**Background**

An integrator of packing lines needs a robotic palletizing cell: an arm that stacks whole layers of packs, and the pallet conveyor that it stacks on. Each cell is built into one customer's hall. The packs are cartons, bundles and open-topped trays, loosely set together. The integrator supplies the control cabinet, the guarding and a layer table with a pusher. It takes 60 cells a year.

**Goals**

- The arm carries 470 kg at its tool face, gripping gear included.
- Layers weigh up to 150 kg and are 1,150 to 1,200 mm long, 800 mm wide and up to 140 mm high.
- Layers are taken at 900 mm height, up to 2.8 m from the arm's vertical axis, on either long side of the pallet lane, as the site requires.
- It stacks three layers a minute.
- It has two stacking places, so that one can be cleared while the other fills. Empty pallets pass between them; full ones leave sideways.
- Stacks reach 1.8 m with their pallet and weigh up to 1.2 t.
- In an emergency stop, or if air or power fails, the layer stays in the gripper and the arm holds its load.

**Constraints**

- Pallets are 1200 x 800 mm, travel with the 1,200 mm side across, and are handed over at about 650 mm height.
- Everything that stands on the floor fits a strip of 7.6 x 2.6 m.
- The cell weighs at most 6 t, and no single lift on site exceeds 2.5 t.
- The arm's cables unplug at its foot, for transport.
- Supplies are 3 x 380 V and air at 6 bar. The hall is dry, at 5 to 40 °C.

---

### Where the arm has to reach

The two pallets stand 2.81 m from the arm's vertical axis, one at each end of the lane. The worst point is the top of a stack. The roller beds are 640 mm high, so the stack ends at 2,440 mm. The gripper hangs 477 mm below the tool face and the wrist axis sits 280 mm above it, which puts the wrist at 3,197 mm.

I stand the arm on a 1,200 mm table, so its shoulder is at 2,245 mm. The shoulder lies 500 mm ahead of the vertical axis, and the tool 320 mm ahead of the wrist. The wrist is then 1,993 mm out and 952 mm up from the shoulder, or 2.21 m away. A 1,300 mm link arm and a 1,030 mm forearm give 2.33 m. Full reach at the tool is 3.15 m.

With the base on the floor, the same point would be 2.93 m from the shoulder and out of reach.

### Choices that shape the cell

| Choice | Alternative | Why it loses |
|---|---|---|
| Arm on a table astride the lane | The same table beside the lane | Its axis moves at least 1.6 m aside. The pallets are then over 3.2 m away, and the strip grows past 3.3 m |
| | Gantry | With layers 2.8 m off on either side, its posts leave the 2.6 m strip |
| Driven wrist pitch (A5) | Rods that keep the tool level | A2 turns 150°, so a rod linkage comes within 15° of lying flat, with a quarter of its lever left |
| Gas-loaded cylinder at A2 | Counterweight | 12.3 kN m at 0.8 m needs 1.6 t, and the arm, lifted whole, would pass 2.5 t |
| Floor of rollers drawn from under the layer | Vacuum head | Open trays give it nothing to hold |
| | Side clamps alone | 150 kg at friction 0.3 needs 2.5 kN of squeeze, and the inner packs hang by friction |
| | One sliding plate | Drawn out, it needs another 1.2 m beside the stack |

Empty pallets pass under the table. Their tops are at about 800 mm and the table's beams start at 1,010 mm.

### Five joints, two motor sizes

Each joint has a servo motor with a holding brake and a bought two-stage cycloidal reducer, whose own bearings are the joint's only bearings. A1 and A6 have a spur stage first; in A6 it leaves the middle free for the tool lines. The torques needed are estimates at full reach and load. The torques given allow 85% efficiency, or the reducer's limit where that is lower.

| Axis | Ratio | Needs, kN m | Rated / peak, kN m |
|---|---|---|---|
| A1 turn | 209 | acceleration only | 5.0 / 14 |
| A2 shoulder | 250 | 21.5 − 12.3 = 9.2 | 10.2 / 26.5 |
| A3 elbow | 250 | 8.4 | 9.0 / 22.5 |
| A5 pitch | 195 | 1.7 | 2.4 / 5.0 |
| A6 roll | 102 | acceleration only | 0.9 / 2.4 |

The counterbalance has an 80 mm bore and a 40 mm rod, so 3,770 mm² at 145 to 180 bar pulls 55 to 68 kN. Without it A2 would need twice the drive.

A1 bears no weight, so its brake holds 50 N m, and 56 at most, where those of A2 and A3 hold 90. In an emergency stop its reducer then takes up to 56 × 209 / 0.85 = 13.8 kN m. Its peak is 14, so the maker must confirm the assumed 85%. A brake of 90 N m would bring 22.1 kN m.

By the same sum A3 would take 90 × 250 / 0.85 = 26.5 kN m, past its peak of 22.5. But its brake also has to stop the rotor, whose 0.016 kg m² count as 1,000 at 250:1, beside about 1,300 for forearm and load. I estimate 18 kN m at the reducer, 8.4 of them from weight, and 21 if A2 brakes too. That is too near 22.5 for an estimate, so this brake needs an upper limit as well, of 22,500 × 0.85 / 250 = 76 N m; holding takes only 8.4 / 250 = 34 N m.

A1 turns ±185°, which serves a layer table on either side. A fixed stop cannot allow more than one turn, so a block drags a ring until a crush damper meets the base. The damper takes 105 kN × 0.1 m = 10.5 kJ. The arm at 84°/s brings ½ × 8,720 × 1.47² = 9.4 kJ, with an estimated inertia at full reach. A drive still pushing would add 14 × 0.1 / 0.302 = 4.6 kJ, so a limit switch, not in the model yet, must cut it first.

### Keeping a loose layer together

The pusher slides the layer over 26 free-turning rollers, under a raised stop. The stop swings down, an end bar and two side bars square the layer, and a servo then draws the rollers 1,334 mm round the frame.

The hard case is an emergency stop. A1's brake and the gears' friction give up to 13.8 kN m. On about 6,000 kg m² at 2.8 m reach that is 6.4 m/s² at the layer, beside 6.0 outward: 8.8 m/s² together, or 1.3 kN for 150 kg.

- **Toward the end bar:** two cylinders pull 633 N each, and their spring-applied rod locks hold 1,000 N each. That is 3.3 kN, or 2.0 kN with no air.
- **Toward the stop:** a toggle 4° past centre locks it, with or without air.
- **Across:** one side cylinder pushes 754 N. With friction of 0.3 on rollers and bars I estimate 1.95 kN.

### Pallets under and beside the table

Two chain sections run beneath the table. At each end is a bed of nine driven rollers, and chain rails sink between them on an air-driven lift. Fences locate the pallet. The near bed's end fence stands 176 mm further in, so both pallets are equally far from A1.

### What 60 cells a year means for the pieces

| Pieces | Material | Process and what it asks |
|---|---|---|
| Base, column, link arm, forearm, wrist housing | ductile iron | sand casting, then machining: cored hollows, machined seats, small clamping holes, most of them plugged later |
| Table and conveyor frames | mild steel S235 | sawn tube and cut plate, welded; base pads milled level after welding |
| Drum halves and rims | mild steel S235 | cut flat and rolled |
| Stop cams and blocks | mild steel S235 | cut or milled, drilled |
| Spur gears, tool flange | 42CrMo4 | turned; gears hobbed |
| Motor cases | aluminium 6061-T6 | sawn or milled, turned |
| Counterbalance barrel, head, eyes | steel S355 | turned, milled, welded; bore honed afterwards |
| Gripper plates, beams, rollers | aluminium 6061-T6 | cut or sawn |
| Gripper shafts, end bar, layer stop | stainless steel 304 | sawn, cut, welded |
| Tracks, slides, wear strips | acetal | cut or sawn |

Reducers, motor windings, brakes, bearings, chains, air cylinders, gearmotors and accumulators are bought.

### Lines that must not twist

Plugs sit in a box behind the base drum. Inside the drum the cables lie in a loop that rolls as A1 turns. Two conduits run along the link arm and forearm. The tool lines hang still in a tube through the hollow A6, and a slip ring below the adapter takes its ±350°.

### Building and servicing it

1. Anchor the table and slide in the conveyor sections.
2. Join base, A1 reducer and column on the bench, and set them on the table.
3. Add the A1 and A2 drives, link arm, forearm and wrist.
4. Pin on the counterbalance.
5. Screw on the gripper, lay the lines and close the drum.

The front drum half comes off sideways to reach the cable loop. The arm must be propped before the counterbalance is emptied: A2's brake would then need 86 of its 90 N m. So a steel trestle, 800 mm high and good for 1 t, is bought and supplied with each arm, though not drawn below, and the empty gripper is set down on it beside the lane. At full reach it bears (21.5 − 3.9 for the layer) / 2.65 m = 6.6 kN.

A leak could bring the brake there unseen, so a pressure switch on the cylinder head must stop the arm at 130 bar. That is below the 138 bar to which 145 bar, charged at 20 °C, sinks at 5 °C. The cylinder then still pulls 49 kN at a lever of 0.189 m, and A2's brake needs (21.5 − 9.3) / 250 = 49 of its 90 N m. What has to be worked out is the switch's wiring: every contact in the arm's plugs is taken, so it needs a larger data plug, and a cable that follows the swinging cylinder.

### Check against the brief

Four needs are missed, and hold up the arm's release: the model below doesn't yet have the stronger fork, the pressure switch with its cable, A1's limit switch, or the upper limit for A3's brake.

| Target | Verdict |
|---|---|
| 470 kg at the tool face | Drives: not shown. With the arm level at 5 °C, A2 needs 21.5 − 12.3 × 278 / 293 = 9.8 of 10.2 kN m, and A3 8.4 of 9.0, so the weights have to be worked out exactly; to be tested at A2 +15°. The gripper may weigh 470 − 150 = 320 kg. Tilting load on the reducers' bearings: to be worked out against the maker's rating, and tested |
| Layers of 150 kg, 1,150–1,200 x 800 x 140 mm | Met: takes 1,125–1,210 x 790–940 x 160 |
| Pick-up at 2.8 m, either side | Met: at 900 mm height the wrist is 2.08 m of 2.33 m from the shoulder; turn ±185° |
| Three layers a minute | To be tested. A 90° swing takes about 2 s, opening the floor 1.6 s |
| Two places, empties pass, full pallets leave sideways | Met: a roller bed at each end; empties, 800 mm high, pass under 1,010 |
| 1.8 m stack | Met: 2.21 m of 2.33 m used |
| 1.2 t stack | To be tested on the bought rollers |
| Layer held in a stop or without air | Met by calculation for a turning arm, 1.95 kN against 1.3; friction across the rollers to be tested. A stop while A2 lifts, which unloads them, has to be worked out, and how long the valve box's check valve keeps the side bars pressed without air, tested |
| Arm holds without power | Met with the counterbalance charged: A2's brake needs 10.8 / 250 = 43 of 90 N m, A3's 34, and A5's 1.7 / 195 = 9 of 20 |
| Pallets at about 650 mm | Met: beds 640, chains 654 |
| 7.6 x 2.6 m strip | Met: 6.87 x 2.28 m |
| 6 t; 2.5 t per lift | Met by estimate: 5.0 t; arm 2.15 t |
| Arm unplugs at its foot | Met: three plugs and an air coupling |
| 380 V, 6 bar | Met: A5's winding, the neediest of the five joints', takes 4,900 / 5,000 × 350 = 343 V; air forces are reckoned at 6 bar |
| 5 to 40 °C | To be tested: motor heat at 40 °C, grease and seals at 5 °C |

Weak spots I accept, except where I name a change:

- With the arm stretched and A2 at +15°, I estimate 10.2 kN m left on A2, which is all of its rated torque. At 5 °C it is about 10.8. A2's effective torque over a cycle must be worked out, and a larger motor fitted if it passes 10.2.
- The link arm's fork for the counterbalance works at an estimated ±116 MPa against a fatigue limit of about 135. If it broke, the arm would lose its balance, so the fork must be thickened until it works below 135 / 1.5 = 90 MPa, which makes the casting heavier. It misses that by 26 MPa, and how thick its cheeks and rib must be has to be worked out.
- A layer well over 150 kg may shift sideways in an emergency stop.
- Each layer drops at least 40 mm, the rollers' diameter. The buyer must say whether open trays bear that.
- A1's damper is replaced after an overrun.
- With A1's weaker brake the arm swings further in an emergency stop: at full speed, reach and load up to 9.4 kJ / 10.45 kN m = 0.90 rad, or 52°, where 90 N m would stop it in 29°. Magnet brakes commonly vary by more than from 50 to 56 N m, so a maker who keeps to that has yet to be found. Less than 50 would do, since A1 bears no weight, but it lengthens the swing.
- The cable loop in the drum needs watching on the first arm.

design.py (build123d, millimetres) builds the pieces and their assembly, and ends with product, the parts list, where each made piece names the folder of its shop programs. Part 1 of 7:

FILE: design.py
"""Layer palletizing cell: a five-axis 470 kg arm on a steel table over a pallet conveyor, with a roller-curtain gripper."""
import functools
import math
from collections import defaultdict, namedtuple
from contextlib import contextmanager
from types import SimpleNamespace as Sizes

from build123d import *


# ---------------------------------------------------------------- axes
TABLE_H = 1200
SHOULDER_X, SHOULDER_Z = 500, 1045
LINK_L, FOREARM_L = 1300, 1030
WRIST_X, WRIST_DROP = 320, 280
A2_POSE, A3_POSE = -17, 101
A1_RANGE, A2_RANGE, A3_RANGE, A5_TRAVEL, A6_RANGE = (-185, 185), (-130, 20), (0, 155), (-55, 140), (-350, 350)

X, Y, Z = Vector(1, 0, 0), Vector(0, 1, 0), Vector(0, 0, 1)
CUT = Mode.SUBTRACT
SIDEWAYS = Rot(-90, 0, 0)  # a link's own z lies along its joint axes, its y points down
AT_BASE = Pos(0, 0, TABLE_H)
SHOULDER = Pos(SHOULDER_X, 0, SHOULDER_Z) * SIDEWAYS
AT_LINK = AT_BASE * SHOULDER * Rot(0, 0, A2_POSE)
AT_FOREARM = AT_LINK * Pos(LINK_L, 0, 0) * Rot(0, 0, A3_POSE)
AT_WRIST = Pos((AT_FOREARM * Pos(FOREARM_L, 0, 0)).position)
AT_TOOL = AT_WRIST * Pos(WRIST_X, 0, -WRIST_DROP)
HERE = Location()

# ---------------------------------------------------------------- features
PITCH = {3: 0.5, 4: 0.7, 5: 0.8, 6: 1, 8: 1.25, 10: 1.5, 12: 1.75, 16: 2, 20: 2.5, 24: 3}
CLEARANCE = {3: 3.4, 4: 4.5, 5: 5.5, 6: 6.6, 8: 9, 10: 11, 12: 13.5, 16: 17.5, 20: 22, 24: 26}
Drilled = namedtuple("Drilled", "at along d depth tap through sink pitch ream", defaults=[0, 0, False])


def polar(r, degrees, z=0):
    return Vector(r * math.cos(math.radians(degrees)), r * math.sin(math.radians(degrees)), z)


def circle_of(d, count, z=0, first=0):
    return [polar(d / 2, first + 360 * k / count, z) for k in range(count)]


def grid_of(dx, dy, z=0):
    return [Vector(i * dx / 2, j * dy / 2, z) for i in (-1, 1) for j in (-1, 1)]


def point(place, *p):
    return (place * Pos(Vector(*p))).position


def way(place, v):
    return point(place, v) - place.position


def facing(at, z_dir, x_dir=None):
    return Plane(Vector(at), x_dir=x_dir, z_dir=z_dir).location


def tapped(points, along, m, depth, through=False, pitch=0):
    """Coarse, unless a pitch is given."""
    return [Drilled(Vector(p), along, m, depth, True, through, pitch=pitch or PITCH[m]) for p in points]


def reamed(points, along, d, depth, through=False):
    return [Drilled(Vector(p), along, d, depth, False, through, ream=True) for p in points]


def plain(points, along, d, depth, through=True):
    return [Drilled(Vector(p), along, d, depth, False, through) for p in points]


def countersunk(points, along, m, depth, below=0):
    return [Drilled(Vector(p), along, CLEARANCE[m], depth, False, True, 2.24 * m + 2 * below) for p in points]


def carried(place, holes):
    return [h._replace(at=point(place, h.at), along=way(place, h.along)) for h in holes]


def rim(points):
    """A closed outline; a third number rounds that corner."""
    if isinstance(points, Wire):
        return points
    corners, edges, ends = [Vector(p[0], p[1]) for p in points], [], []
    for k, (p, c) in enumerate(zip(points, corners)):
        if len(p) < 3 or not p[2]:
            ends.append((c, None, c))
            continue
        u, v = (corners[k - 1] - c).normalized(), (corners[(k + 1) % len(points)] - c).normalized()
        half = math.acos(u.dot(v)) / 2
        ends.append((c + u * (p[2] / math.tan(half)), c + (u + v).normalized() * (p[2] / math.sin(half) - p[2]), c + v * (p[2] / math.tan(half))))
    for (a, middle, b), following in zip(ends, ends[1:] + ends[:1]):
        if middle is not None:
            edges.append(Edge.make_three_point_arc(a, middle, b))
        if (following[0] - b).length > 1e-6:
            edges.append(Edge.make_line(b, following[0]))
    return Wire(edges)


def oblong(x0, x1, y0, y1, r=0):
    return [(x0, y0, r), (x1, y0, r), (x1, y1, r), (x0, y1, r)]


def turned(profile, place=HERE, mode=Mode.ADD):
    """Revolves an (r, z) profile about the z axis of place."""
    return revolve(place * Plane.XZ.location * Face(rim(profile)), Axis(place.position, way(place, Z)), mode=mode)


def raised(outline, z0, z1, place=HERE, mode=Mode.ADD, taper=0):
    """Extrudes an (x, y) outline from z0 to z1."""
    face = Face(rim(outline))
    face = face if face.normal_at().Z * (z1 - z0) > 0 else -face
    return extrude(place * Pos(0, 0, z0) * face, abs(z1 - z0), taper=taper, mode=mode)


def disc(d, z0, z1, place=HERE, mode=Mode.ADD, bore=0):
    return turned(oblong(bore / 2, d / 2, z0, z1), place, mode)


def block(x0, x1, y0, y1, z0, z1, place=HERE, mode=Mode.ADD, r=0):
    return raised(oblong(x0, x1, y0, y1, r), z0, z1, place, mode)


def core_d(h):
    """The drill for a hole."""
    return h.d - (h.pitch or h.ream * (0.3 if h.d <= 13 else 0.5))


def drilled_depth(h):
    return h.depth + (0 if h.ream else 3 * h.pitch or 2)


def drill(holes):
    """Cuts holes; under a blind thread, fit or countersink the drill leaves its point."""
    tools = []
    for h in holes:
        r, profile = h.d / 2, [(0, -1), (h.d / 2, -1), (h.d / 2, h.depth)]
        if h.sink:
            profile[1:2] = [(h.sink / 2 + 1, -1), (r, h.sink / 2 - r)]
        if (h.tap or h.ream or h.sink) and not h.through:
            core, floor = core_d(h) / 2, drilled_depth(h)
            profile += [(core, h.depth), (core, floor), (0, floor + 0.6 * core)]
        else:
            profile += [(0, h.depth)]
        tools.append(facing(h.at, h.along) * Solid.revolve(Plane.XZ * Face(rim(profile)), 360, Axis.Z))
    add(tools, mode=CUT)


def waisted(length, r0, r1, flanks, inset=0):
    """The outline of a link: two round ends joined by hollow flanks of the given radii, on the -y and the +y side."""
    a, b, sides = Vector(0, 0), Vector(length, 0), []
    for side, flank in zip((-1, 1), flanks):
        x = ((flank + r0) ** 2 - (flank + r1) ** 2 + length ** 2) / (2 * length)
        centre = Vector(x, side * math.sqrt((flank + r0) ** 2 - x * x))
        u, v = (a - centre).normalized(), (b - centre).normalized()
        sides.append([centre + w * (flank + inset) for w in (u, (u + v).normalized(), v)])
    low, high = sides
    arcs = (low, (low[2], b + X * (r1 - inset), high[2]), high[::-1], (high[0], a - X * (r0 - inset), low[0]))
    return Wire([Edge.make_three_point_arc(*arc) for arc in arcs])


def sculpted(form, wall=0, place=HERE, mode=Mode.ADD):
    """Lofts a link's outline through its levels (z at the first axis, z at the second, inset); with wall, the room inside."""
    sections = []
    for z0, z1, inset in form.room if wall else form.levels:
        outline = waisted(math.hypot(form.length, z1 - z0), form.r0, form.r1, form.flanks, inset + wall)
        sections.append(place * Pos(0, 0, z0) * Rot(0, -math.degrees(math.atan2(z1 - z0, form.length)), 0) * Face(outline))
    return loft(sections, ruled=True, mode=mode, clean=False)


def sector(r0, r1, a0, a1):
    """A piece of a ring, between two angles."""
    inner, outer = ([polar(r, a) for a in (a0, (a0 + a1) / 2, a1)] for r in (r0, r1))
    face = Face(Wire([Edge.make_line(inner[0], outer[0]), Edge.make_three_point_arc(*outer), Edge.make_line(outer[2], inner[2]), Edge.make_three_point_arc(*inner[::-1])]))
    return face if face.normal_at().Z > 0 else -face


def hexagon(across):
    return [tuple(p)[:2] for p in circle_of(across / math.cos(math.pi / 6), 6)]


def channel_section(width, leg, t, r):
    """A sheet folded twice: its back along x, its legs toward +y."""
    w = width / 2
    return [(-w, 0, r + t), (w, 0, r + t), (w, leg), (w - t, leg), (w - t, t, r), (t - w, t, r), (t - w, leg), (-w, leg)]


EDGE_BREAK = 0.3  # on the cut edges that a hand meets


def break_edges(piece):
    levels = piece.edges().group_by(Axis.Z)
    chamfer(levels[0] + levels[-1], EDGE_BREAK)


def plate(outline, thickness, holes=(), windows=(), handled=False):
    with BuildPart() as piece:
        raised(outline, 0, thickness)
        for window in windows:
            raised(window, 0, thickness, mode=CUT)
        if handled:
            break_edges(piece)
        if holes:
            drill(holes)
    return piece.part


def box_tube(w, h, wall, length, holes=()):
    with BuildPart() as piece:
        with BuildSketch():
            RectangleRounded(w, h, 2 * wall)
            RectangleRounded(w - 2 * wall, h - 2 * wall, wall, mode=CUT)
        extrude(amount=length)
        if holes:
            drill(holes)
    return piece.part


def round_bar(d, length, bore=0, holes=()):
    with BuildPart() as piece:
        disc(d, 0, length, bore=bore)
        if holes:
            drill(holes)
    return piece.part


def spun(profile, holes=()):
    with BuildPart() as piece:
        turned(profile)
        if holes:
            drill(holes)
    return piece.part


ALONG_X, ALONG_Y = Rot(0, 90, 0), Rot(-90, 0, 0)
SHEET_3, SHEET_5, PLATE_6, PLATE_10, PLATE_13, PLATE_16, PLATE_19, PLATE_32, PLATE_38 = 3.04, 4.76, 6.35, 9.53, 12.7, 15.88, 19.05, 31.75, 38.1

# ---------------------------------------------------------------- standard parts
CAP_HEADS = {3: (5.5, 2.5), 4: (7, 3), 5: (8.5, 4), 6: (10, 5), 8: (13, 6), 10: (16, 8), 12: (18, 10), 16: (24, 14), 20: (30, 17)}  # ISO 4762: head, key


def cap_screw(m, length):
    head, key = CAP_HEADS[m]
    with BuildPart() as screw:
        turned([(0, -length), (m / 2, -length), (m / 2, 0), (head / 2, 0), (head / 2, m), (0, m)])
        raised(hexagon(key), 0.45 * m, m, mode=CUT)
    return screw.part


def flat_screw(m, length):
    with BuildPart() as screw:
        turned([(0, -length), (m / 2, -length), (m / 2, -0.62 * m), (1.12 * m, 0), (0, 0)])
        raised(hexagon(round(0.62 * m)), -0.44 * m, 0, mode=CUT)
    return screw.part


def hex_headed(m, length, across, height, bore=0):
    with BuildPart() as bolt:
        raised(hexagon(across), 0, height)
        if length:
            disc(m, -length, 0)
        if bore:
            disc(bore, -length, height, mode=CUT)
    return bolt.part


def dome_nut(m, across):
    with BuildPart() as nut:
        raised(hexagon(across), 0, 0.8 * m)
        turned([(0, 0), (0.47 * across, 0), (0.47 * across, 2 * m, 0.45 * across), (0, 2 * m)])
        disc(m, 0, 1.2 * m, mode=CUT)
    return nut.part


def dowel(d, length):
    r, lead = d / 2, d / 10
    return spun([(0, 0), (r - lead, 0), (r, lead), (r, length - lead), (r - lead, length), (0, length)])


def shoulder_screw(d, length, m):
    """ISO 7379; the shoulder stands on z = 0."""
    with BuildPart() as screw:
        turned([(0, -1.2 * m), (m / 2, -1.2 * m), (m / 2, 0), (d / 2 - 0.02, 0), (d / 2 - 0.02, length), (0.75 * d, length), (0.75 * d, length + 0.7 * d), (0, length + 0.7 * d)])
        raised(hexagon(d / 2), length + 0.3 * d, length + 0.7 * d, mode=CUT)
    return screw.part


def spring_pin(d, length):
    return round_bar(d, length, 0.6 * d)


def bearing_ring(bearing, outer):
    bore, outside, width = bearing
    r, balls, seat_r = bore / 2 + 0.16 * (outside - bore) + 0.05 * outer, width / 4 + 0.05 * outer, (outside - 0.01 if outer else bore) / 2
    return spun([(seat_r, 0), (r, 0), (r, width / 2 - balls), (r + 4, width / 2 - balls), (r + 4, width / 2 + balls), (r, width / 2 + balls), (r, width), (seat_r, width)])


def roller_ring(bearing, outer):
    """The rollers are drawn as a band of the inner ring, between the ribs of the outer."""
    bore, outside, width = bearing
    rib, race, play = bore / 2 + 5, outside / 2 - 4, 0.05 * outer
    back = outside / 2 + 0.01 if outer else bore / 2
    half = [(back, 0), (rib + play, 0), (rib + play, 6 - play), (race + play, 6 - play)]
    return spun(half + [(r, width - z) for r, z in half[::-1]])


# ---------------------------------------------------------------- servo motors: z = 0 is the mounting face
# IEC 60072 flanges FF215 and FF165 (spigot 110); keys to DIN 6885: width, height, length, depth of the seat
# rated: N m without end, at 15 kPa in the air gap; amps: at that torque; rpm: where the winding's voltage reaches 350 V; holds: N m of the brake
# shrink: the stator's oversize, H7/u6; it goes into a housing at 190 C, which grips it up to 135 C
# window: behind the power socket; socket: that socket's flange, and its screws with their spacing; lead_hole: for the winding's leads; grams: stator, rotor, the brake's magnet and its disc
MAIN_MOTOR = Sizes(name="Main", side=186, flat=55, notch=66, spigot=180, bolt_circle=215, bolt=(12, 35), flange=22, housing=204, shield=268, cover=310, boss=(140, 330), cap=(40, 348),
                   bore=154, tie=(8, 310, 13), tie_circle=168, end=(32, 45), key=(10, 8, 30, 5), bearing=(35, 72, 17), seal=55, core=42, rotor=120, brake=(30, 124), brake_key=(8, 7, 16, 4),
                   rated=48, peak=125, amps=28, rpm=3400, holds=90, plug=40, shrink=0.2, window=22, socket=((74, 32), 4, (64, 20)), lead_hole=14, grams=(8500, 7900, 1850, 430))
WRIST_MOTOR = Sizes(name="Wrist", side=140, flat=42, notch=50, spigot=110, bolt_circle=165, bolt=(8, 30), flange=18, housing=144, shield=207, cover=214, boss=(104, 222), cap=(30, 238),
                    bore=112, tie=(6, 210, 9), tie_circle=124, end=(24, 50), key=(8, 7, 32, 4), bearing=(25, 52, 15), seal=40, core=31, rotor=84, brake=(20, 88), brake_key=(6, 6, 14, 3.5),
                    rated=15, peak=36, amps=13, rpm=5000, holds=20, plug=23, shrink=0.15, window=18, socket=((32, 37), 3, (22, 30)), lead_hole=12, grams=(3100, 2400, 850, 170))
SPIGOT_L, SHIELD_WALL, BRAKE_H, SEAL_W = 4, 20, 28, 7
RESOLVER_D, RESOLVER_H, RESOLVER_BORE, RESOLVER_SEAT = 52, 20, 15, 2  # size 21, centred in the brake's back
RESOLVER_SCREWS, RESOLVER_EAR, RESOLVER_ROOM = circle_of(62, 3), 3, 78  # its slotted ears let it be turned to the magnets' zero
PILOT_PLAY, SQUEEZE, LEAD_IN, NOTCH_R = 0.04, 1.2, 0.5, 9
ROTOR_PRESS, BOND_PLAY = 0.06, 0.05
# A cap clamps the rear bearing, next to the brake, and so sets the disc's gap. The front bearing slides on a wave spring as the housing grows; O-rings in the outer rings keep them from creeping.
CAP_NIP, WAVE_H, WAVE_T, WAVE_PRESS = 0.1, 2.5, 0.5, 0.2
SOCKET_FLANGE, SOCKET_STUB, LEAD_ANGLE = 4, 10, -80
SEAL_SLOPE, NOSE_LEAD = 20, 2  # the cone that leads an O-ring into its bore: degrees, and its length in a motor's seat
NOSE_L, NOSE_WALL, NOSE_GROOVE, NOSE_CORD = 9, 8, (-5.5, -2.5), 2
STATOR_PIN, STATOR_PIN_IN, BRAKE_HUB_L = (5, 20), 5, 18
END_WINDING, WINDING_ROOM, ROTOR_HOLES = 10, 8, 6  # each coil is wound on one tooth; holes through the rotor's stack keep its inertia down
GROOVE_DEPTH = 0.75  # of an O-ring's cord
SOCKET_Y, SOCKET_MOUTH, SOCKET_H = 18, 28, {23: 22, 40: 32}  # the plug's axis over the motor, for M23 and M40
SOCKET_TURNS = {"A1": (-90, -115), "A2": (-90, -105), "A3": (0, 0), "A5": (90, 90), "A6": (-90, -90)}  # power and resolver socket; at 0 they point toward the motor's seat


def pilot_d(d):
    """The spigot for a milled seat of diameter d."""
    return d - round(0.02 + d / 2000, 2)


def o_ring(bore, cord):
    with BuildPart() as ring:
        Torus((bore + cord) / 2, cord / 2)
    return ring.part


def nose_groove_d(m):
    return m.spigot - 2 * GROOVE_DEPTH * NOSE_CORD


def motor_outline(m):
    corner = [Vector(m.side / 2, m.flat), Vector(m.notch, m.notch, NOTCH_R), Vector(m.flat, m.side / 2)]
    return [tuple(p.rotate(Axis.Z, a)) for a in range(0, 360, 90) for p in corner]


def tie_holes(m, z0, z1):
    return plain(circle_of(m.tie_circle, 4, z1), -Z, CLEARANCE[m.tie[0]], z1 - z0)


def spigot(d, z0, z1):
    lead, r = math.copysign(LEAD_IN, z1 - z0), d / 2
    return turned([(0, z0), (r, z0), (r, z1 - lead), (r - LEAD_IN, z1), (0, z1)])


def seat(d, mouth, floor, place=HERE):
    """A bore with a lead-in at its mouth."""
    lead = math.copysign(LEAD_IN, floor - mouth)
    return turned([(0, mouth), (d / 2 + LEAD_IN, mouth), (d / 2, mouth + lead), (d / 2, floor), (0, floor)], place, CUT)


def seal_seat(d, mouth, floor, lead, place=HERE):
    """A bore for an O-ring, which comes from +z."""
    flare = lead * math.tan(math.radians(SEAL_SLOPE))
    return turned([(0, mouth), (d / 2 + flare, mouth), (d / 2, mouth - lead), (d / 2, floor), (0, floor)], place, CUT)


def bearing_levels(m):
    """Where the front and the rear bearing stand."""
    return m.flange + SPIGOT_L - m.bearing[2], m.housing - SPIGOT_L


def motor_flange_holes(m):
    return plain(circle_of(m.bolt_circle, 4, m.flange, 45), -Z, CLEARANCE[m.bolt[0]], m.flange) + tapped(circle_of(m.tie_circle, 4, m.flange), -Z, m.tie[0], m.tie[2] + 2)


def motor_flange(m):
    with BuildPart() as flange:
        with BuildSketch():
            RectangleRounded(m.side, m.side, 10)
        extrude(amount=m.flange)
        spigot(pilot_d(m.spigot), 0, -NOSE_L)
        disc(m.spigot - 2 * NOSE_WALL, -NOSE_L, -SPIGOT_L, mode=CUT)
        disc(m.spigot, *NOSE_GROOVE, mode=CUT, bore=nose_groove_d(m))
        spigot(m.bore - PILOT_PLAY, m.flange, m.flange + SPIGOT_L)
        seat(m.seal, -SPIGOT_L, m.flange)
        seat(m.bearing[1], m.flange + SPIGOT_L, bearing_levels(m)[0] - WAVE_H)
        drill(motor_flange_holes(m))
    return flange.part


def stator_pin_place(m):
    return facing(polar(m.bore / 2 - STATOR_PIN_IN, 45, (m.flange + m.housing) / 2), polar(1, 45))


def stator_pin_holes(m):
    r = m.notch * math.sqrt(2) + 1
    return plain([polar(r, 45, (m.flange + m.housing) / 2)], -polar(1, 45), STATOR_PIN[0], r - m.bore / 2 + STATOR_PIN_IN)


def motor_housing(m):
    with BuildPart() as housing:
        raised(motor_outline(m), m.flange, m.housing)
        seat(m.bore, m.housing, m.flange)
        drill(tie_holes(m, m.flange, m.housing) + stator_pin_holes(m))
    return housing.part


def socket_spots(m):
    """Where the power socket and the resolver socket stand."""
    return Vector(m.side / 2, -SOCKET_Y, m.shield - 44), Vector(m.side / 2, SOCKET_Y, m.shield - 12)


def resolver_z(m):
    return m.housing + SHIELD_WALL + BRAKE_H - RESOLVER_SEAT


def lead_spot(r, z):
    """On a radius r, in line with the resolver socket."""
    return Vector(math.sqrt(r * r - SOCKET_Y ** 2), SOCKET_Y, z)


def brake_screws(m, z):
    return circle_of(m.brake[1] - 12, 3, z, 60)


def brake_room(m):
    return m.bore - 4


def bearing_cap_screws(m, z):
    return circle_of(m.bearing[1] + 13, 3, z)


def socket_screws(m, z):
    """In the socket's place, whose x runs along the motor."""
    return grid_of(*m.socket[2][::-1], z)


def socket_place(spot):
    return facing(spot, X, -Z)


def lead_well(m):
    """Mouth and depth of the room in which the leads turn toward the power socket."""
    return Vector(m.side / 2 - SOCKET_STUB - m.window / 2, -SOCKET_Y, m.shield), m.shield - socket_spots(m)[0].Z + m.window / 2 + 1


def lead_window(m):
    return plain(socket_spots(m)[:1], -X, m.window - 1, SOCKET_STUB + m.window / 2)[0]


def motor_shield_holes(m):
    floor, (power, resolver) = m.housing + SHIELD_WALL, socket_spots(m)
    leads = plain([polar((brake_room(m) - m.lead_hole - 1) / 2, LEAD_ANGLE, floor)], -Z, m.lead_hole, SHIELD_WALL + SPIGOT_L)
    return (tapped(brake_screws(m, floor), -Z, 5, 14) + countersunk(bearing_cap_screws(m, floor), -Z, 4, SHIELD_WALL + SPIGOT_L)
            + carried(socket_place(power), tapped(socket_screws(m, 0), -Z, m.socket[1], 8)) + tapped([resolver], -X, 16, 30, True, pitch=1.5) + leads)


def motor_shield(m):
    rear, (well, deep) = bearing_levels(m)[1], lead_well(m)
    with BuildPart() as shield:
        raised(motor_outline(m), m.housing, m.shield)
        spigot(m.bore - PILOT_PLAY, m.housing, rear + CAP_NIP)
        seat(brake_room(m), m.shield, m.housing + SHIELD_WALL)
        seat(m.bearing[1], rear + CAP_NIP, rear + m.bearing[2])
        disc(m.seal, m.housing, m.shield, mode=CUT)
        disc(m.window, -deep, 0, Pos(well), CUT)
        drill(tie_holes(m, m.housing, m.shield) + motor_shield_holes(m) + [lead_window(m)])
    return shield.part


def bearing_cap_sizes(m):
    return Sizes(d=m.bearing[1] + 26, bore=m.bearing[1] - 8, holes=tapped(bearing_cap_screws(m, 0), Z, 4, SHEET_5, True))


def bearing_cap(m):
    cap = bearing_cap_sizes(m)
    return round_bar(cap.d, SHEET_5, cap.bore, cap.holes)


def wave_spring(m):
    """Three waves; it is drawn into the ring that it presses."""
    r, rise = m.bearing[1] / 2 - 0.5, WAVE_H + WAVE_PRESS - WAVE_T
    section = lambda a: Rot(0, 0, a) * Pos(0, 0, rise * (1 - math.cos(math.radians(3 * a))) / 2) * Plane.XZ.location * Face(rim(oblong(r - 4.5, r, 0, WAVE_T)))
    with BuildPart() as spring:
        for start in (0, 120, 240):
            loft([section(start + a) for a in range(0, 121, 15)], ruled=True)
    return spring.part


def cover_rooms(m):
    """Diameter and roof of the rooms for the resolver and for its rotor's screw."""
    top = resolver_z(m) + RESOLVER_H
    return (RESOLVER_ROOM, top + 4), (20, top + 14)


def motor_cover(m):
    (boss_d, boss_z), (cap_d, cap_z) = m.boss, m.cap
    with BuildPart() as cover:
        raised(motor_outline(m), m.shield, m.cover)
        spigot(brake_room(m) - PILOT_PLAY, m.shield, m.shield - SPIGOT_L)
        turned([(0, m.cover), (boss_d / 2, m.cover), (boss_d / 2 - 8, boss_z), (cap_d / 2, boss_z), (cap_d / 2, cap_z - 2), (cap_d / 2 - 2, cap_z), (0, cap_z)])
        for d, roof in cover_rooms(m):
            disc(d, m.shield - SPIGOT_L, roof, mode=CUT)
        drill(tie_holes(m, m.shield, m.cover))
    return cover.part


def motor_shaft_steps(m):
    """Diameter and far end of each step, from the drive end."""
    return [(m.end[0], -SPIGOT_L), (m.bearing[0] + 0.01, m.flange + SPIGOT_L), (m.core + ROTOR_PRESS, m.housing - SPIGOT_L), (m.bearing[0] + 0.01, m.housing + SHIELD_WALL),
            (m.brake[0] - BOND_PLAY, resolver_z(m)), (RESOLVER_BORE - 0.02, resolver_z(m) + RESOLVER_H - 1)]


def motor_shaft_profile(m):
    steps, z, profile = motor_shaft_steps(m), -m.end[1], []
    for k, (d, end) in enumerate(steps):
        flush = k == 1 and d - steps[0][0] < 3 * LEAD_IN
        profile += [(d / 2 - LEAD_IN, z)] * (not flush) + [(d / 2, z + LEAD_IN)] if k <= 2 else [(d / 2, z)]
        profile += [(d / 2, end - LEAD_IN), (d / 2 - LEAD_IN, end)] if k >= 2 else [(d / 2, end)]
        z = end
    return [(0, -m.end[1]), *profile, (0, z)]


def keyseats(m):
    """Key and place, for the gear and for the brake's hub."""
    seats = ((m.key, m.end[0], 5 + m.key[2] / 2 - m.end[1]), (m.brake_key, m.brake[0], m.housing + SHIELD_WALL + BRAKE_HUB_L / 2))
    return [(key, facing((d / 2 - key[3], 0, z), X, Z)) for key, d, z in seats]


def motor_shaft_holes(m):
    return tapped([(0, 0, motor_shaft_steps(m)[-1][1])], -Z, 6, 16)


def motor_shaft(m):
    with BuildPart() as shaft:
        turned(motor_shaft_profile(m))
        for key, place in keyseats(m):
            with BuildSketch(Plane(place)):
                SlotOverall(key[2], key[0])
            extrude(amount=key[1], mode=CUT)
        drill(motor_shaft_holes(m))
    return shaft.part


def parallel_key(size):
    with BuildPart() as key:
        with BuildSketch():
            SlotOverall(size[2], size[0])
        extrude(amount=size[1])
    return key.part


def keyway_reach(d, key):
    return d / 2 - key[3] + key[1] + 0.3


def keyway(d, key, z0, z1, place=HERE):
    block(0, keyway_reach(d, key), -key[0] / 2 - 0.02, key[0] / 2 + 0.02, z0, z1, place, CUT)


def keyed_bore(m, z0, z1):
    seat(m.end[0] + 0.02, z1, z0)
    keyway(m.end[0], m.key, z0, z1)


def stack_ends(m):
    return m.flange + WINDING_ROOM + END_WINDING, m.housing - WINDING_ROOM - END_WINDING


def motor_stator(m):
    (z0, z1), inner, outer = stack_ends(m), m.rotor / 2 + 1, (m.bore + m.shrink) / 2
    front, back = z0 - END_WINDING, z1 + END_WINDING
    return spun([(inner, z0), (inner + 1, z0), (inner + 1, front, 3), (outer - 3, front, 3), (outer - 3, z0), (outer, z0),
                 (outer, z1), (outer - 3, z1), (outer - 3, back, 3), (inner + 1, back, 3), (inner + 1, z1), (inner, z1)], stator_pin_holes(m))


def motor_rotor(m):
    z0, z1 = stack_ends(m)
    return spun(oblong(m.core / 2, m.rotor / 2, z0, z1), plain(circle_of((m.core + m.rotor) // 2 - 2, ROTOR_HOLES, z0), Z, math.floor(0.3 * (m.rotor - m.core)), z1 - z0))


BRAKE_THREADS = tapped([p + Z * BRAKE_H for p in RESOLVER_SCREWS], -Z, 4, 9)


def brake_magnet(m):
    hub, r, floor = m.brake[0] / 2 + 7, m.brake[1] / 2, BRAKE_H - RESOLVER_SEAT
    return spun([(hub, 0), (r, 0), (r, BRAKE_H), (RESOLVER_D / 2, BRAKE_H), (RESOLVER_D / 2, floor), (hub, floor), (hub, 11), (r - 12, 11), (r - 12, 4), (hub, 4)],
                plain(brake_screws(m, BRAKE_H), -Z, 5.5, BRAKE_H) + BRAKE_THREADS)


def brake_disc(m):
    bore, r = m.brake[0] / 2, m.brake[1] / 2 - 13
    with BuildPart() as hub:
        turned([(bore, 0), (bore + 6, 0), (bore + 6, 4.2), (r, 4.2), (r, 10.8), (bore + 6, 10.8), (bore + 6, BRAKE_HUB_L), (bore, BRAKE_HUB_L)])
        keyway(m.brake[0], m.brake_key, 0, BRAKE_HUB_L)
    return hub.part


def resolver_stator():
    r = RESOLVER_SCREWS[0].X
    with BuildPart() as stator:
        disc(RESOLVER_D - PILOT_PLAY, 0, RESOLVER_H, bore=31)
        for turn in (0, 120, 240):
            extrude(Pos(0, 0, RESOLVER_SEAT) * Rot(0, 0, turn) * (sector(r - 6, r + 5.5, -22, 22) - sector(r - 2.2, r + 2.2, -14, 14)), RESOLVER_EAR)
    return stator.part


def socket_head(plug, turn=0):
    disc(16, -SOCKET_STUB, 0)
    turned([(0, 0), (15, 0), (15, SOCKET_H[plug] + 14, 5), (0, SOCKET_H[plug] + 14)])
    turned([(0, 23 - plug), (plug / 2, 23 - plug, 4), (plug / 2, SOCKET_MOUTH), (0, SOCKET_MOUTH)], Rot(0, 0, turn) * Pos(0, 0, SOCKET_H[plug]) * ALONG_X)


def resolver_socket():
    with BuildPart() as socket:
        socket_head(23)
    return socket.part


def power_socket(g):
    """Its flange is screwed on without turning the leads; its head is drawn as it is set on that axis."""
    m = g.motor
    (across, along), screw, _ = m.socket
    with BuildPart() as socket:
        block(-along / 2, along / 2, -across / 2, across / 2, 0, SOCKET_FLANGE, r=3)
        drill(plain(socket_screws(m, 0), Z, CLEARANCE[screw], SOCKET_FLANGE))
        socket_head(m.plug, SOCKET_TURNS[g.name][0])
    return socket.part


def make_main_bearing_cap():
    return bearing_cap(MAIN_MOTOR)


def make_wrist_bearing_cap():
    return bearing_cap(WRIST_MOTOR)


def make_main_motor_flange():
    return motor_flange(MAIN_MOTOR)


def make_main_motor_housing():
    return motor_housing(MAIN_MOTOR)


def make_main_motor_shield():
    return motor_shield(MAIN_MOTOR)


def make_main_motor_cover():
    return motor_cover(MAIN_MOTOR)


def make_main_motor_shaft():
    return motor_shaft(MAIN_MOTOR)


def make_wrist_motor_flange():
    return motor_flange(WRIST_MOTOR)


def make_wrist_motor_housing():
    return motor_housing(WRIST_MOTOR)


def make_wrist_motor_shield():
    return motor_shield(WRIST_MOTOR)


def make_wrist_motor_cover():
    return motor_cover(WRIST_MOTOR)


def make_wrist_motor_shaft():
    return motor_shaft(WRIST_MOTOR)


# ---------------------------------------------------------------- cycloidal reducers: z = 0 is the carrier's face, the motor is toward +z
RING_PINS, PILOT_DEPTH, CASE_CORD = 40, 5, 3
SPUR_MODULE, SPUR_BACKLASH = 2.5, 0.12
LARGE = dict(d=570, body=480, length=135, nose=8, flange=(65, 115), case_bolts=(16, 75, 16, 525), carrier=420, output_bolts=(16, 65, 18, 350, 11.5), race=(192, 222), pins=212, cranks=125, cam=80, gear_w=16, motor=MAIN_MOTOR)
# kg: pin ring, carrier, input gear, a main bearing, a crankshaft, a disc
# bolts: size, length, count, circle and, in three groups between the cranks, degrees apart; first_stage: teeth of the input gear and of a crank's gear; spur: teeth of pinion and wheel
A1 = Sizes(name="A1", **LARGE, first_stage=(40, 54), seat=225, hollow=70, spur=(25, 95), wheel=(166, 191), lid=222, kg=(51, 64, 1.7, 6, 4.2, 14))
A2 = Sizes(name="A2", **LARGE, first_stage=(13, 81), seat=205, hollow=0, kg=(51, 64, 0.5, 6, 6, 14))
A3 = Sizes(name="A3", d=400, body=330, length=125, nose=8, flange=(63, 105), case_bolts=(12, 60, 18, 368), carrier=286, output_bolts=(12, 55, 24, 236, 15), race=(130, 152), pins=145, cranks=85, cam=54, gear_w=16,
           motor=MAIN_MOTOR, kg=(23, 29, 1, 2.7, 2.8, 6.6), first_stage=(13, 81), seat=335, hollow=0)
A5 = Sizes(name="A5", d=266, body=214, length=80, nose=7, flange=(46, 68), case_bolts=(10, 40, 12, 242), carrier=182, output_bolts=(10, 70, 12, 146, 30), race=(83, 98), pins=93, cranks=52, cam=34, gear_w=10,
           motor=WRIST_MOTOR, kg=(6.6, 8, 0.3, 0.8, 0.6, 1.9), first_stage=(13, 63), seat=150, hollow=0)
A6 = Sizes(name="A6", d=232, body=196, length=72, nose=4, flange=(4, 42), case_bolts=(8, 50, 16, 216), carrier=166, output_bolts=(10, 25, 12, 104, 30), race=(77, 90), pins=86, cranks=60, cam=26, gear_w=10,
           motor=WRIST_MOTOR, kg=(6, 6, 0.9, 0.6, 0.3, 1.4), first_stage=(40, 35), seat=184, hollow=44, spur=(26, 74), wheel=(112, 132), lid=156)
# stop blocks on a case's rim, in degrees: the block's middle and half of its span; from the middle, its gauge, and its screws and dowels, which go in between the case's own screws
# The hardened dowels are reamed in with the block, and bear the stop's force in shear: 55 kN or 175 MPa each at a drive's peak torque
STOP_BLOCKS = {"A1": Sizes(at=0, half=26.5, screws=(-22.5, 0, 22.5), dowels=(-16.5, 16.5)), "A2": Sizes(at=67.5, half=26.5, gauge=0, screws=(-22.5, 0, 22.5), dowels=(-16.5, 16.5)),
               "A3": Sizes(at=90, half=56, gauge=-40, screws=(-30, 30), dowels=(-50, -10, 10, 50))}
STOP_W, STOP_L, BUFFER_Z, BUFFER_H, STOP_DOWEL_IN = 40, 98, -34, 30, 22
SMALL_DOWEL, LARGE_DOWEL = (8, 20), (20, 60)  # ISO 2338; a small one clocks each face of a reducer
DOWEL_SLOT, DOWEL_INSET = (10, 8.04, 12), 12  # the link takes it in a radial slot, milled with the pilot, so that the pilot alone centres: length, width, depth
GAUGE_REACH = {"Long": 56, "Short": 19}  # an axis is mastered where the sprung pin of its gauge cartridge drops into a notch of the next link
A6_PAD = Rot(0, 0, -45) * Pos(A6.d / 2 - 1.5, 0)  # the flat for the gauge block
A6_PAD_SCREWS = [Vector(0, 0, z) for z in (14, 32)]


def reducer_ratio(g):
    return 1 + RING_PINS * g.first_stage[1] / g.first_stage[0]


def joint_ratio(g):
    return reducer_ratio(g) * (g.spur[1] / g.spur[0] if g.hollow else 1)


def motor_offset(g):
    return SPUR_MODULE * sum(g.spur) / 2 if g.hollow else 0


def inside(g):
    """The levels and sizes within a reducer."""
    low, thick = round(0.36 * g.length), round(0.15 * g.length)
    return Sizes(low=low, thick=thick + 1.2, discs=(low + 0.05, low + thick + 1.75), high=low + 2 * thick + 3, race_w=round(0.16 * g.length), throw=round(0.014 * g.pins, 1), pin_r=round(0.04 * g.pins, 1), journal=round(0.5 * g.cam),
                 sun=g.cranks * g.first_stage[0] / sum(g.first_stage), gears=(g.length + 2, g.length + 2 + g.gear_w), sleeve=g.hollow + 6)


def case_spots(g, z):
    return circle_of(g.case_bolts[3], g.case_bolts[2], z, 180 / g.case_bolts[2])


def output_spots(g, z):
    count, circle, apart = g.output_bolts[2] // 3, *g.output_bolts[3:]
    return [polar(circle / 2, middle + (k - (count - 1) / 2) * apart, z) for middle in (60, 180, 300) for k in range(count)]


def stop_place(g):
    return Rot(0, 0, STOP_BLOCKS[g.name].at) * Pos(0, 0, g.flange[1] - 2 - STOP_L / 2)


def stop_fixings(g, kind, r):
    """The places of a stop block's "screws" or "dowels" on a radius r; they look outward."""
    z = STOP_L / 2 + 2 - (g.flange[1] - g.flange[0]) / 2
    return [facing(polar(r, a, z), polar(1, a)) for a in getattr(STOP_BLOCKS.get(g.name), kind, ())]


def stop_gauge(g, r):
    a = STOP_BLOCKS[g.name].gauge
    return facing(polar(r, a, BUFFER_Z), polar(1, a))


def drain_place(g):
    """The oil drain of an upright reducer, just over its output seal."""
    s = inside(g)
    z = (g.nose + 1 + SEAL_W + s.low - s.race_w) / 2
    return facing(polar(g.d / 2 if z > g.flange[0] else pilot_d(g.body) / 2, 135, z), polar(1, 135))


def case_threads(g):
    stops = [h for at in stop_fixings(g, "screws", g.d / 2) for h in carried(stop_place(g) * at, tapped([(0, 0, 0)], -Z, 16, 23))]
    drain = drain_place(g)
    wall = math.hypot(drain.position.X, drain.position.Y) - g.race[1] + 1
    return stops + carried(drain, port_holes([(0, 0, 0)], -Z, wall)) * bool(g.hollow) + carried(A6_PAD, tapped(A6_PAD_SCREWS, -X, 6, 11)) * (g.name == "A6")


def dowel_spots(g):
    """On the case's face and on the carrier's; there it lies between two cranks, where an anvil reaches the carrier's back."""
    return Vector(-g.case_bolts[3] / 2, 0, g.flange[1]), Vector(DOWEL_INSET - g.carrier / 2, 0, 0)


def dowel_hole(spot, along):
    return reamed([spot], along, SMALL_DOWEL[0], SMALL_DOWEL[1] / 2)


def dowel_slot(spot, along, place):
    with BuildSketch(Plane(place * facing(spot, along, X))) as slot:
        SlotOverall(*DOWEL_SLOT[:2])
    extrude(slot.sketch, DOWEL_SLOT[2], dir=way(place, along), mode=CUT)


def gauge_hole(place, wall):
    return carried(place, tapped([(0, 0, 0)], -Z, 12, wall, True, pitch=1))


def notch(spot, along):
    return [Drilled(Vector(spot), along, 3, 3, False, False, 8)]


def gauge_cartridge(kind):
    """The tip of its pin is on the origin."""
    reach = GAUGE_REACH[kind]
    with BuildPart() as cartridge:
        turned([(0, 0), (2.5, 2.5), (2.5, 0.3 * reach), (6, 0.3 * reach), (6, reach + 14, 2), (0, reach + 14)])
        raised(hexagon(14), reach, reach + 5)
    return cartridge.part


def reducer_case(g):
    s, (z0, z1) = inside(g), g.flange
    with BuildPart() as case:
        disc(pilot_d(g.body), g.nose, g.length)
        turned([(0, z0), (g.d / 2 - 1, z0), (g.d / 2, z0 + 1), (g.d / 2, z1 - 2), (g.d / 2 - 2, z1), (0, z1)])
        disc(2 * g.race[1], 0, s.low, mode=CUT)
        disc(2 * g.race[1], s.high, g.length, mode=CUT)
        with BuildSketch():
            Circle(g.pins)
            with PolarLocations(g.pins, RING_PINS):
                Circle(s.pin_r, mode=CUT)
        extrude(amount=g.length, mode=CUT)
        disc(g.body + 2 * (CASE_CORD + 1), z1 - GROOVE_DEPTH * CASE_CORD, z1, mode=CUT, bore=pilot_d(g.body))
        if g.name == "A6":
            block(0, 5, -30, 30, z0, z1, A6_PAD, CUT)
        drill(plain(case_spots(g, z1), -Z, CLEARANCE[g.case_bolts[0]], z1 - z0) + case_threads(g) + dowel_hole(dowel_spots(g)[0], -Z))
        for at in stop_fixings(g, "dowels", g.d / 2):
            disc(LARGE_DOWEL[0], -STOP_DOWEL_IN - 1, 1, stop_place(g) * at, CUT)
    return case.part


def carrier_threads(g):
    return tapped(output_spots(g, 0), Z, g.output_bolts[0], {10: 18, 12: 24, 16: 30}[g.output_bolts[0]])


def reducer_carrier(g):
    s = inside(g)
    with BuildPart() as carrier:
        disc(pilot_d(g.carrier), 0, s.low - s.race_w - 0.05)
        disc(2 * g.race[0] - 0.1, 0, s.low)
        for spot in circle_of(2 * g.cranks, 3, first=60):
            disc(g.cam - 2 * s.throw - 2, s.low, s.high, Pos(spot))
        disc(2 * g.race[0] - 0.1, s.high, g.length)
        disc(g.carrier, s.high + s.race_w + 0.05, g.length)
        for spot in circle_of(2 * g.cranks, 3):
            disc(s.journal + 0.1, s.low - 10, g.length, Pos(spot), CUT)
        if g.hollow:
            disc(s.sleeve, 0, g.lid - 1)
            disc(s.sleeve + 6, g.wheel[1] + 0.2, g.wheel[1] + 2)
            disc(g.hollow, 0, g.lid, mode=CUT)
        drill(carrier_threads(g) + dowel_hole(dowel_spots(g)[1], Z))
    return carrier.part


def reducer_crank(g):
    s = inside(g)
    with BuildPart() as crank:
        disc(s.journal, s.low - 9.8, s.gears[0])
        for z, side in zip(s.discs, (1, -1)):
            disc(g.cam, z - 0.05, z + s.thick + 0.05, Pos(side * s.throw, 0))
        disc(2 * (g.cranks - s.sun) - 0.6, *s.gears)
    return crank.part


def reducer_disc(g):
    s, lobes, flank = inside(g), RING_PINS - 1, []
    for k in range(13):
        t = 360 * k / (12 * lobes)
        normal = (polar(g.pins, t) - polar(s.throw * RING_PINS, RING_PINS * t)).normalized()
        flank.append(polar(g.pins, t) - polar(s.throw, RING_PINS * t) - normal * (s.pin_r + 0.2))
    lobe = Edge.make_spline(flank)
    with BuildPart() as wheel:
        extrude(Face(Wire([lobe.rotate(Axis.Z, 360 * k / lobes) for k in range(lobes)])), s.thick, dir=Z)
        with BuildSketch():
            Circle(s.sleeve / 2 + s.throw + 2 if g.hollow else g.cam / 2)
            with PolarLocations(g.cranks, 6):
                Circle(g.cam / 2 + 0.05)
        extrude(amount=s.thick, mode=CUT)
    return wheel.part


def wheel_spots(g, z):
    return circle_of(g.hollow + 42, 6, z)


def input_threads(g):
    return tapped(wheel_spots(g, g.wheel[0]), -Z, 6, 11, True) if g.hollow else pinion_holes(g)


def reducer_input(g):
    s, m = inside(g), g.motor
    with BuildPart() as gear:
        if g.hollow:
            disc(2 * s.sun, g.length + 0.2, g.wheel[0] - 11)
            disc(g.hollow + 56, g.wheel[0] - 11, g.wheel[0])
            disc(g.hollow + 22 - PILOT_PLAY, *g.wheel)
            disc(s.sleeve + 0.1, g.length, g.lid, mode=CUT)
        else:
            disc(2 * s.sun, s.gears[0], g.seat - 10)
            disc(pinion_sizes(g).hub, g.seat - m.end[1] - 5, pinion_sizes(g).top)
            keyed_bore(m, g.seat - m.end[1], pinion_sizes(g).top)
        drill(input_threads(g))
    return gear.part

def reducer_bearing(g):
    (r0, r1), w = g.race, inside(g).race_w
    a, b = r0 + 0.35 * (r1 - r0), r0 + 0.65 * (r1 - r0)
    return spun([(r0, 0), (a, 0), (a, 2), (b, 2), (b, 0), (r1, 0), (r1, w), (b, w), (b, w - 2), (a, w - 2), (a, w), (r0, w)])


def reducer_seal(g):
    return round_bar(2 * g.race[1], SEAL_W, g.carrier - 2 * SQUEEZE)


def involute_teeth(teeth):
    """A spur gear's outline, 20 degrees, with a tooth on +x."""
    pitch = SPUR_MODULE * teeth / 2
    base, root, tip = pitch * math.cos(math.radians(20)), pitch - 1.25 * SPUR_MODULE, pitch + SPUR_MODULE
    roll = lambda r: math.tan(math.acos(min(base / r, 1))) - math.acos(min(base / r, 1))
    half = lambda r: math.degrees((math.pi * SPUR_MODULE / 2 - SPUR_BACKLASH) / (2 * pitch) + roll(pitch) - roll(r))
    start, edges = max(base, root), []
    for k in range(teeth):
        a, b = 360 * k / teeth, 360 * (k + 1) / teeth
        for side in (-1, 1):
            edges.append(Edge.make_three_point_arc(*(polar(r, a + side * half(r)) for r in (start, (start + tip) / 2, tip))))
            if start > root:
                edges.append(Edge.make_line(polar(root, a + side * half(root)), polar(start, a + side * half(start))))
        edges += [Edge.make_three_point_arc(polar(tip, a - half(tip)), polar(tip, a), polar(tip, a + half(tip))), Edge.make_line(polar(root, a + half(root)), polar(root, b - half(root)))]
    return Face(Wire(edges))


def spur_wheel_holes(g):
    return plain(wheel_spots(g, g.wheel[1]), -Z, CLEARANCE[6], g.wheel[1] - g.wheel[0])


def spur_wheel(g):
    with BuildPart() as wheel:
        extrude(Pos(0, 0, g.wheel[0]) * involute_teeth(g.spur[1]), g.wheel[1] - g.wheel[0], dir=Z)
        seat(g.hollow + 22, *g.wheel)
        drill(spur_wheel_holes(g))
    return wheel.part


def pinion_sizes(g):
    hub = g.motor.end[0] + 20
    return Sizes(hub=hub, teeth=g.hollow and (g.wheel[0] - 1, g.wheel[1] + 1), top=g.seat - SPIGOT_L - 1, screw=Vector(-hub / 2, 0, g.seat - 16))


def pinion_holes(g):
    return tapped([pinion_sizes(g).screw], X, 8, 12, True)


def pinion(g):
    p = pinion_sizes(g)
    with BuildPart() as gear:
        extrude(Pos(0, 0, p.teeth[0]) * involute_teeth(g.spur[0]), p.teeth[1] - p.teeth[0], dir=Z)
        disc(p.hub, p.teeth[1], p.top)
        keyed_bore(g.motor, p.teeth[0], p.top)
        drill(pinion_holes(g))
    return gear.part


def make_a1_wheel():
    return spur_wheel(A1)


def make_a6_wheel():
    return spur_wheel(A6)


def make_a1_pinion():
    return pinion(A1)


def make_a6_pinion():
    return pinion(A6)


def case_seat_holes(g, place):
    """The threads for a reducer's case, in the link that carries the motor."""
    m, length = g.case_bolts[:2]
    return carried(place, tapped(case_spots(g, g.flange[1]), Z, m, length - g.flange[1] + g.flange[0] + 4))


def motor_seat_holes(g, place):
    m = g.motor
    return carried(place * Pos(motor_offset(g), 0, g.seat), tapped(circle_of(m.bolt_circle, 4, first=45), -Z, m.bolt[0], 15))


def motor_bosses(g, place):
    """Taken from an oil room, so that the threads for the motor stay blind."""
    for spot in circle_of(g.motor.bolt_circle, 4, first=45):
        turned([(0, -31), (13, -31), (15, -15), (0, -15)], place * Pos(spot + Vector(motor_offset(g), 0, g.seat)), CUT)


def hub_holes(g, place, wall):
    """The holes for a carrier's screws."""
    return carried(place, plain(output_spots(g, 0), -Z, CLEARANCE[g.output_bolts[0]], wall))


def port_holes(spots, along, wall):
    """M10x1 oil ports, chamfered for the plug's seal ring."""
    return [h._replace(sink=12) for h in tapped(spots, along, 10, wall, True, pitch=1)]


# ---------------------------------------------------------------- castings
# Each is its outer body less its hollows; stock is what the foundry leaves on machined faces.
CLAMP_HOLE = 8.5  # holes that hold a casting on the machine's table, and are plugged afterwards


def hole_plug():
    r = CLAMP_HOLE / 2 + 0.04
    return spun([(0, 0), (0, -1.5), (r - 1, -1.5), (r - 1, -9), (r - 0.5, -9), (r, -8), (r, 0)])


def drill_in_turn(holes):
    drill([h for h in holes if not h.through])
    drill([h for h in holes if h.through])


def hub_recess(g, place, skirt, stock):
    """The room for a reducer's nose in the link on its carrier, with the relief in the middle of the face."""
    r, relief = g.body / 2 + 3, g.output_bolts[3] / 2 - 1.8 * g.output_bolts[0]
    turned([(0, -4), (relief - 2, -4), (relief + stock / 2, stock), (g.carrier / 2 - 4, stock), (g.carrier / 2 - 3, PILOT_DEPTH), (r, PILOT_DEPTH), (r + 2, skirt + 20), (0, skirt + 20)], place)


def gear_room(g, place, top):
    """The oil room behind a reducer."""
    r = g.body / 2 - 3
    turned([(0, g.flange[1] - 30), (r, g.flange[1] - 30), (r - 1, top, 6), (0, top)], place)


def case_pilot(g, place):
    seat(g.body, g.flange[1], g.length + 1, place)
    dowel_slot(dowel_spots(g)[0], Z, place)


def carrier_pilot(g, place):
    seat(g.carrier, PILOT_DEPTH, 0, place)
    dowel_slot(dowel_spots(g)[1], -Z, place)


# base
BASE_R, BASE_FLANGE, SKIRT_H, DECK = 525, 30, 130, (110, 135)
A1_Z, BASE_WALL = 430, 39
HUB_SPOT_FACE, HARD_WASHER = (33, 3), (30, 4, 17)  # under the screws of the A1 carrier
DRUM_R, DRUM_TOP, DRUM_SPAN, DRUM_REAR = 443, 604, 179.8, 135  # two halves, which come off sideways
AT_A1 = Pos(0, 0, A1_Z) * Rot(0, 0, 180)
ANCHOR_SPOTS = [polar(485, a + side * 14, BASE_FLANGE) for a in range(0, 360, 90) for side in (-1, 1)]
WINDOW_ANGLES, WINDOW = (45, 135, 225, 315), [(-120, 38, 16), (120, 38, 16), (150, 100, 16), (-150, 100, 16)]
DRUM_SCREW_ANGLES, DRUM_SCREW_Z, RIM_SCREW_ANGLES, RIM_H = (-80, 0, 80), 146, (-85, -45, -5, 5, 45, 85), 16
EARTH_SPOTS = [polar(485, a, BASE_FLANGE) for a in (90, 187)]  # for the cabinet and for the connector box
TOOTHED_WASHER = (11, 0.7, 6.4)
DRAIN_SPOTS = circle_of(740, 8, DECK[1])
LOOP_R, LOOP_FIXED, LOOP_MOVING = 362, 120, 108  # the cable loop in the drum
LOCATING_SPOTS = circle_of(970, 2)  # two dowels in the table
# A1 turns more than once round, so its stop block drags a ring along until the ring's tab meets a lug of the base
# In an overrun a crush damper on the tab stops the arm from full speed, at full reach and load. The dog's 6 mm fillet weld runs all round.
DRAG_R, DRAG_TAB, DRAG_TRAVEL, DRAG_Z = (230, 270), 328, 48, A1_Z + PILOT_DEPTH - PLATE_38
DOG_HALF, TAB_HALF, WELD_LAND, DRAG_LUG = 9, 12, 8, (322, 52)
DAMPER_R, DAMPER_D, DAMPER_L = 302, 40, 165
DAMPER_SPAN = 2 * math.degrees(math.asin((DAMPER_L - DAMPER_D / 2) / (2 * DAMPER_R)))  # from its foot to the centre of its round nose
DAMPERS = [facing(polar(DAMPER_R, side * TAB_HALF, PLATE_38 / 2), polar(1, side * (TAB_HALF + DAMPER_SPAN / 2 + 90)), polar(1, side * (TAB_HALF + DAMPER_SPAN / 2))) for side in (-1, 1)]
DRAG_RING_HOLES = [h for place in DAMPERS for h in carried(place, tapped([(0, 0, 0)], -Z, 12, 22))]
LUG_ANGLE = DRAG_TRAVEL + TAB_HALF + DAMPER_SPAN + math.degrees(math.asin(DAMPER_D / 2 / DAMPER_R))
A1_GAUGE_R, A1_GAUGE_TURN = 425, 86
A1_GAUGE = polar(A1_GAUGE_R, A1_GAUGE_TURN)
DRUM_HALVES = {"Rear drum": Rot(0, 0, DRUM_REAR), "Front drum": Rot(0, 0, DRUM_REAR - 180)}
BASE_HOLES = (plain([p + Z for p in ANCHOR_SPOTS + EARTH_SPOTS], -Z, 45, 1, False) + plain(ANCHOR_SPOTS, -Z, CLEARANCE[24], BASE_FLANGE) + tapped(EARTH_SPOTS, -Z, 8, BASE_FLANGE, True) + hub_holes(A1, AT_A1, BASE_WALL)
              + [h for half in DRUM_HALVES.values() for a in DRUM_SCREW_ANGLES for h in carried(half, tapped([polar(DRUM_R - SHEET_5, a, DRUM_SCREW_Z)], -polar(1, a), 6, 12))]
              + tapped([polar(LOOP_R, LOOP_FIXED, DECK[1])], -Z, 10, 25, True) + reamed(LOCATING_SPOTS, Z, LARGE_DOWEL[0], BASE_FLANGE + 1, True))
HUB_SPOT_FACES = carried(AT_A1, plain(output_spots(A1, -BASE_WALL - HUB_SPOT_FACE[1]), Z, *HUB_SPOT_FACE, False))


def radial(degrees):
    """x across, y up, z outward."""
    return Rot(0, 0, degrees) * Plane.YZ.location


def base_outer(stock=0):
    lip, under = DRUM_R - SHEET_5 - 0.1 + stock, A1_Z - BASE_WALL - HUB_SPOT_FACE[1]
    with BuildPart() as base:
        turned([(426, -stock), (BASE_R, -stock), (BASE_R - 1, 31, 5), (503, 35, 10), (455, SKIRT_H, 5), (lip, SKIRT_H), (lip - stock / 3, 160), (416, 160, 4), (392, DECK[1], 20), (246, DECK[1], 14),
                (234, A1_Z + PILOT_DEPTH, 3), (A1.carrier / 2 - 3, A1_Z + PILOT_DEPTH), (A1.carrier / 2 - 4, A1_Z + stock), (140, A1_Z + stock), (142, under), (207, under, 10),
                (222, -stock), (248, -stock), (252, DECK[0], 10), (422, DECK[0], 10)])
        for a in range(0, 360, 90):
            revolve(Rot(0, 0, a - 19) * Plane.XZ.location * Face(rim([(449, BASE_FLANGE + 1, 5), (540, BASE_FLANGE + 1), (540, SKIRT_H + 1), (445, SKIRT_H + 1)])), Axis.Z, 38, mode=CUT)
            for side in (-1, 1):  # ribs
                raised([(-9, 15), (9, 15), (12, DECK[0] + 5), (-12, DECK[0] + 5)], 240, 435, radial(a + side * 14))
        for side in (-1, 1):
            reach, half = DRAG_LUG[0], DRAG_LUG[1] / 2
            lug = Rot(0, 0, side * LUG_ANGLE) * Pos(0, side * (half - 2))
            loft([lug * Pos(0, 0, z) * Face(rim(oblong(226, reach + grow, -half - grow, half + grow, 6))) for z, grow in ((DECK[1] - 2, 6), (A1_Z + 2, 0))], ruled=True)
    return base.part


def drag_way():
    """What is milled away for the tab of the drag ring."""
    return sector(DRAG_R[0] + 20, DRAG_LUG[0] + 19, -LUG_ANGLE, LUG_ANGLE)


def base_hollows(stock=0):
    with BuildPart() as windows:
        for a in WINDOW_ANGLES:
            raised(WINDOW, 385, 540, radial(a))
    return windows.part


def make_base():
    with BuildPart() as base:
        add(base_outer())
        add(base_hollows(), mode=CUT)
        carrier_pilot(A1, AT_A1)
        disc(2 * DRAG_R[1] + 6, DRAG_Z, A1_Z + 10, mode=CUT, bore=2 * DRAG_R[0])
        extrude(Pos(0, 0, DRAG_Z) * drag_way(), 50, mode=CUT)
        drill_in_turn(HUB_SPOT_FACES + BASE_HOLES + plain(DRAIN_SPOTS, -Z, CLAMP_HOLE, 26))
    return base.part


def drag_ring_outline():
    low, high = ([tuple(point(place, x, 0, 0))[:2] for x in (-45, 60)] for place in DAMPERS)
    with BuildSketch(mode=Mode.PRIVATE) as outline:
        Polygon(*low, *high[::-1], align=None)
        Circle(DRAG_TAB, mode=Mode.INTERSECT)
        Circle(DRAG_R[1])
        fillet([v for v in outline.vertices() if v.X > 0 and math.hypot(v.X, v.Y) < DRAG_R[1] + 1], 5)
    return outline.sketch.face()


def make_drag_ring():
    with BuildPart() as ring:
        extrude(drag_ring_outline(), PLATE_38)
        disc(2 * DRAG_R[0] + 1, 0, PLATE_38, mode=CUT)
        drill(DRAG_RING_HOLES)
    return ring.part


def crush_damper():
    r = DAMPER_D / 2
    with BuildPart() as damper:
        disc(12, -18, 0)
        disc(DAMPER_D, 0, DAMPER_L - r)
        with Locations((0, 0, DAMPER_L - r)):
            Sphere(r)
    return damper.part
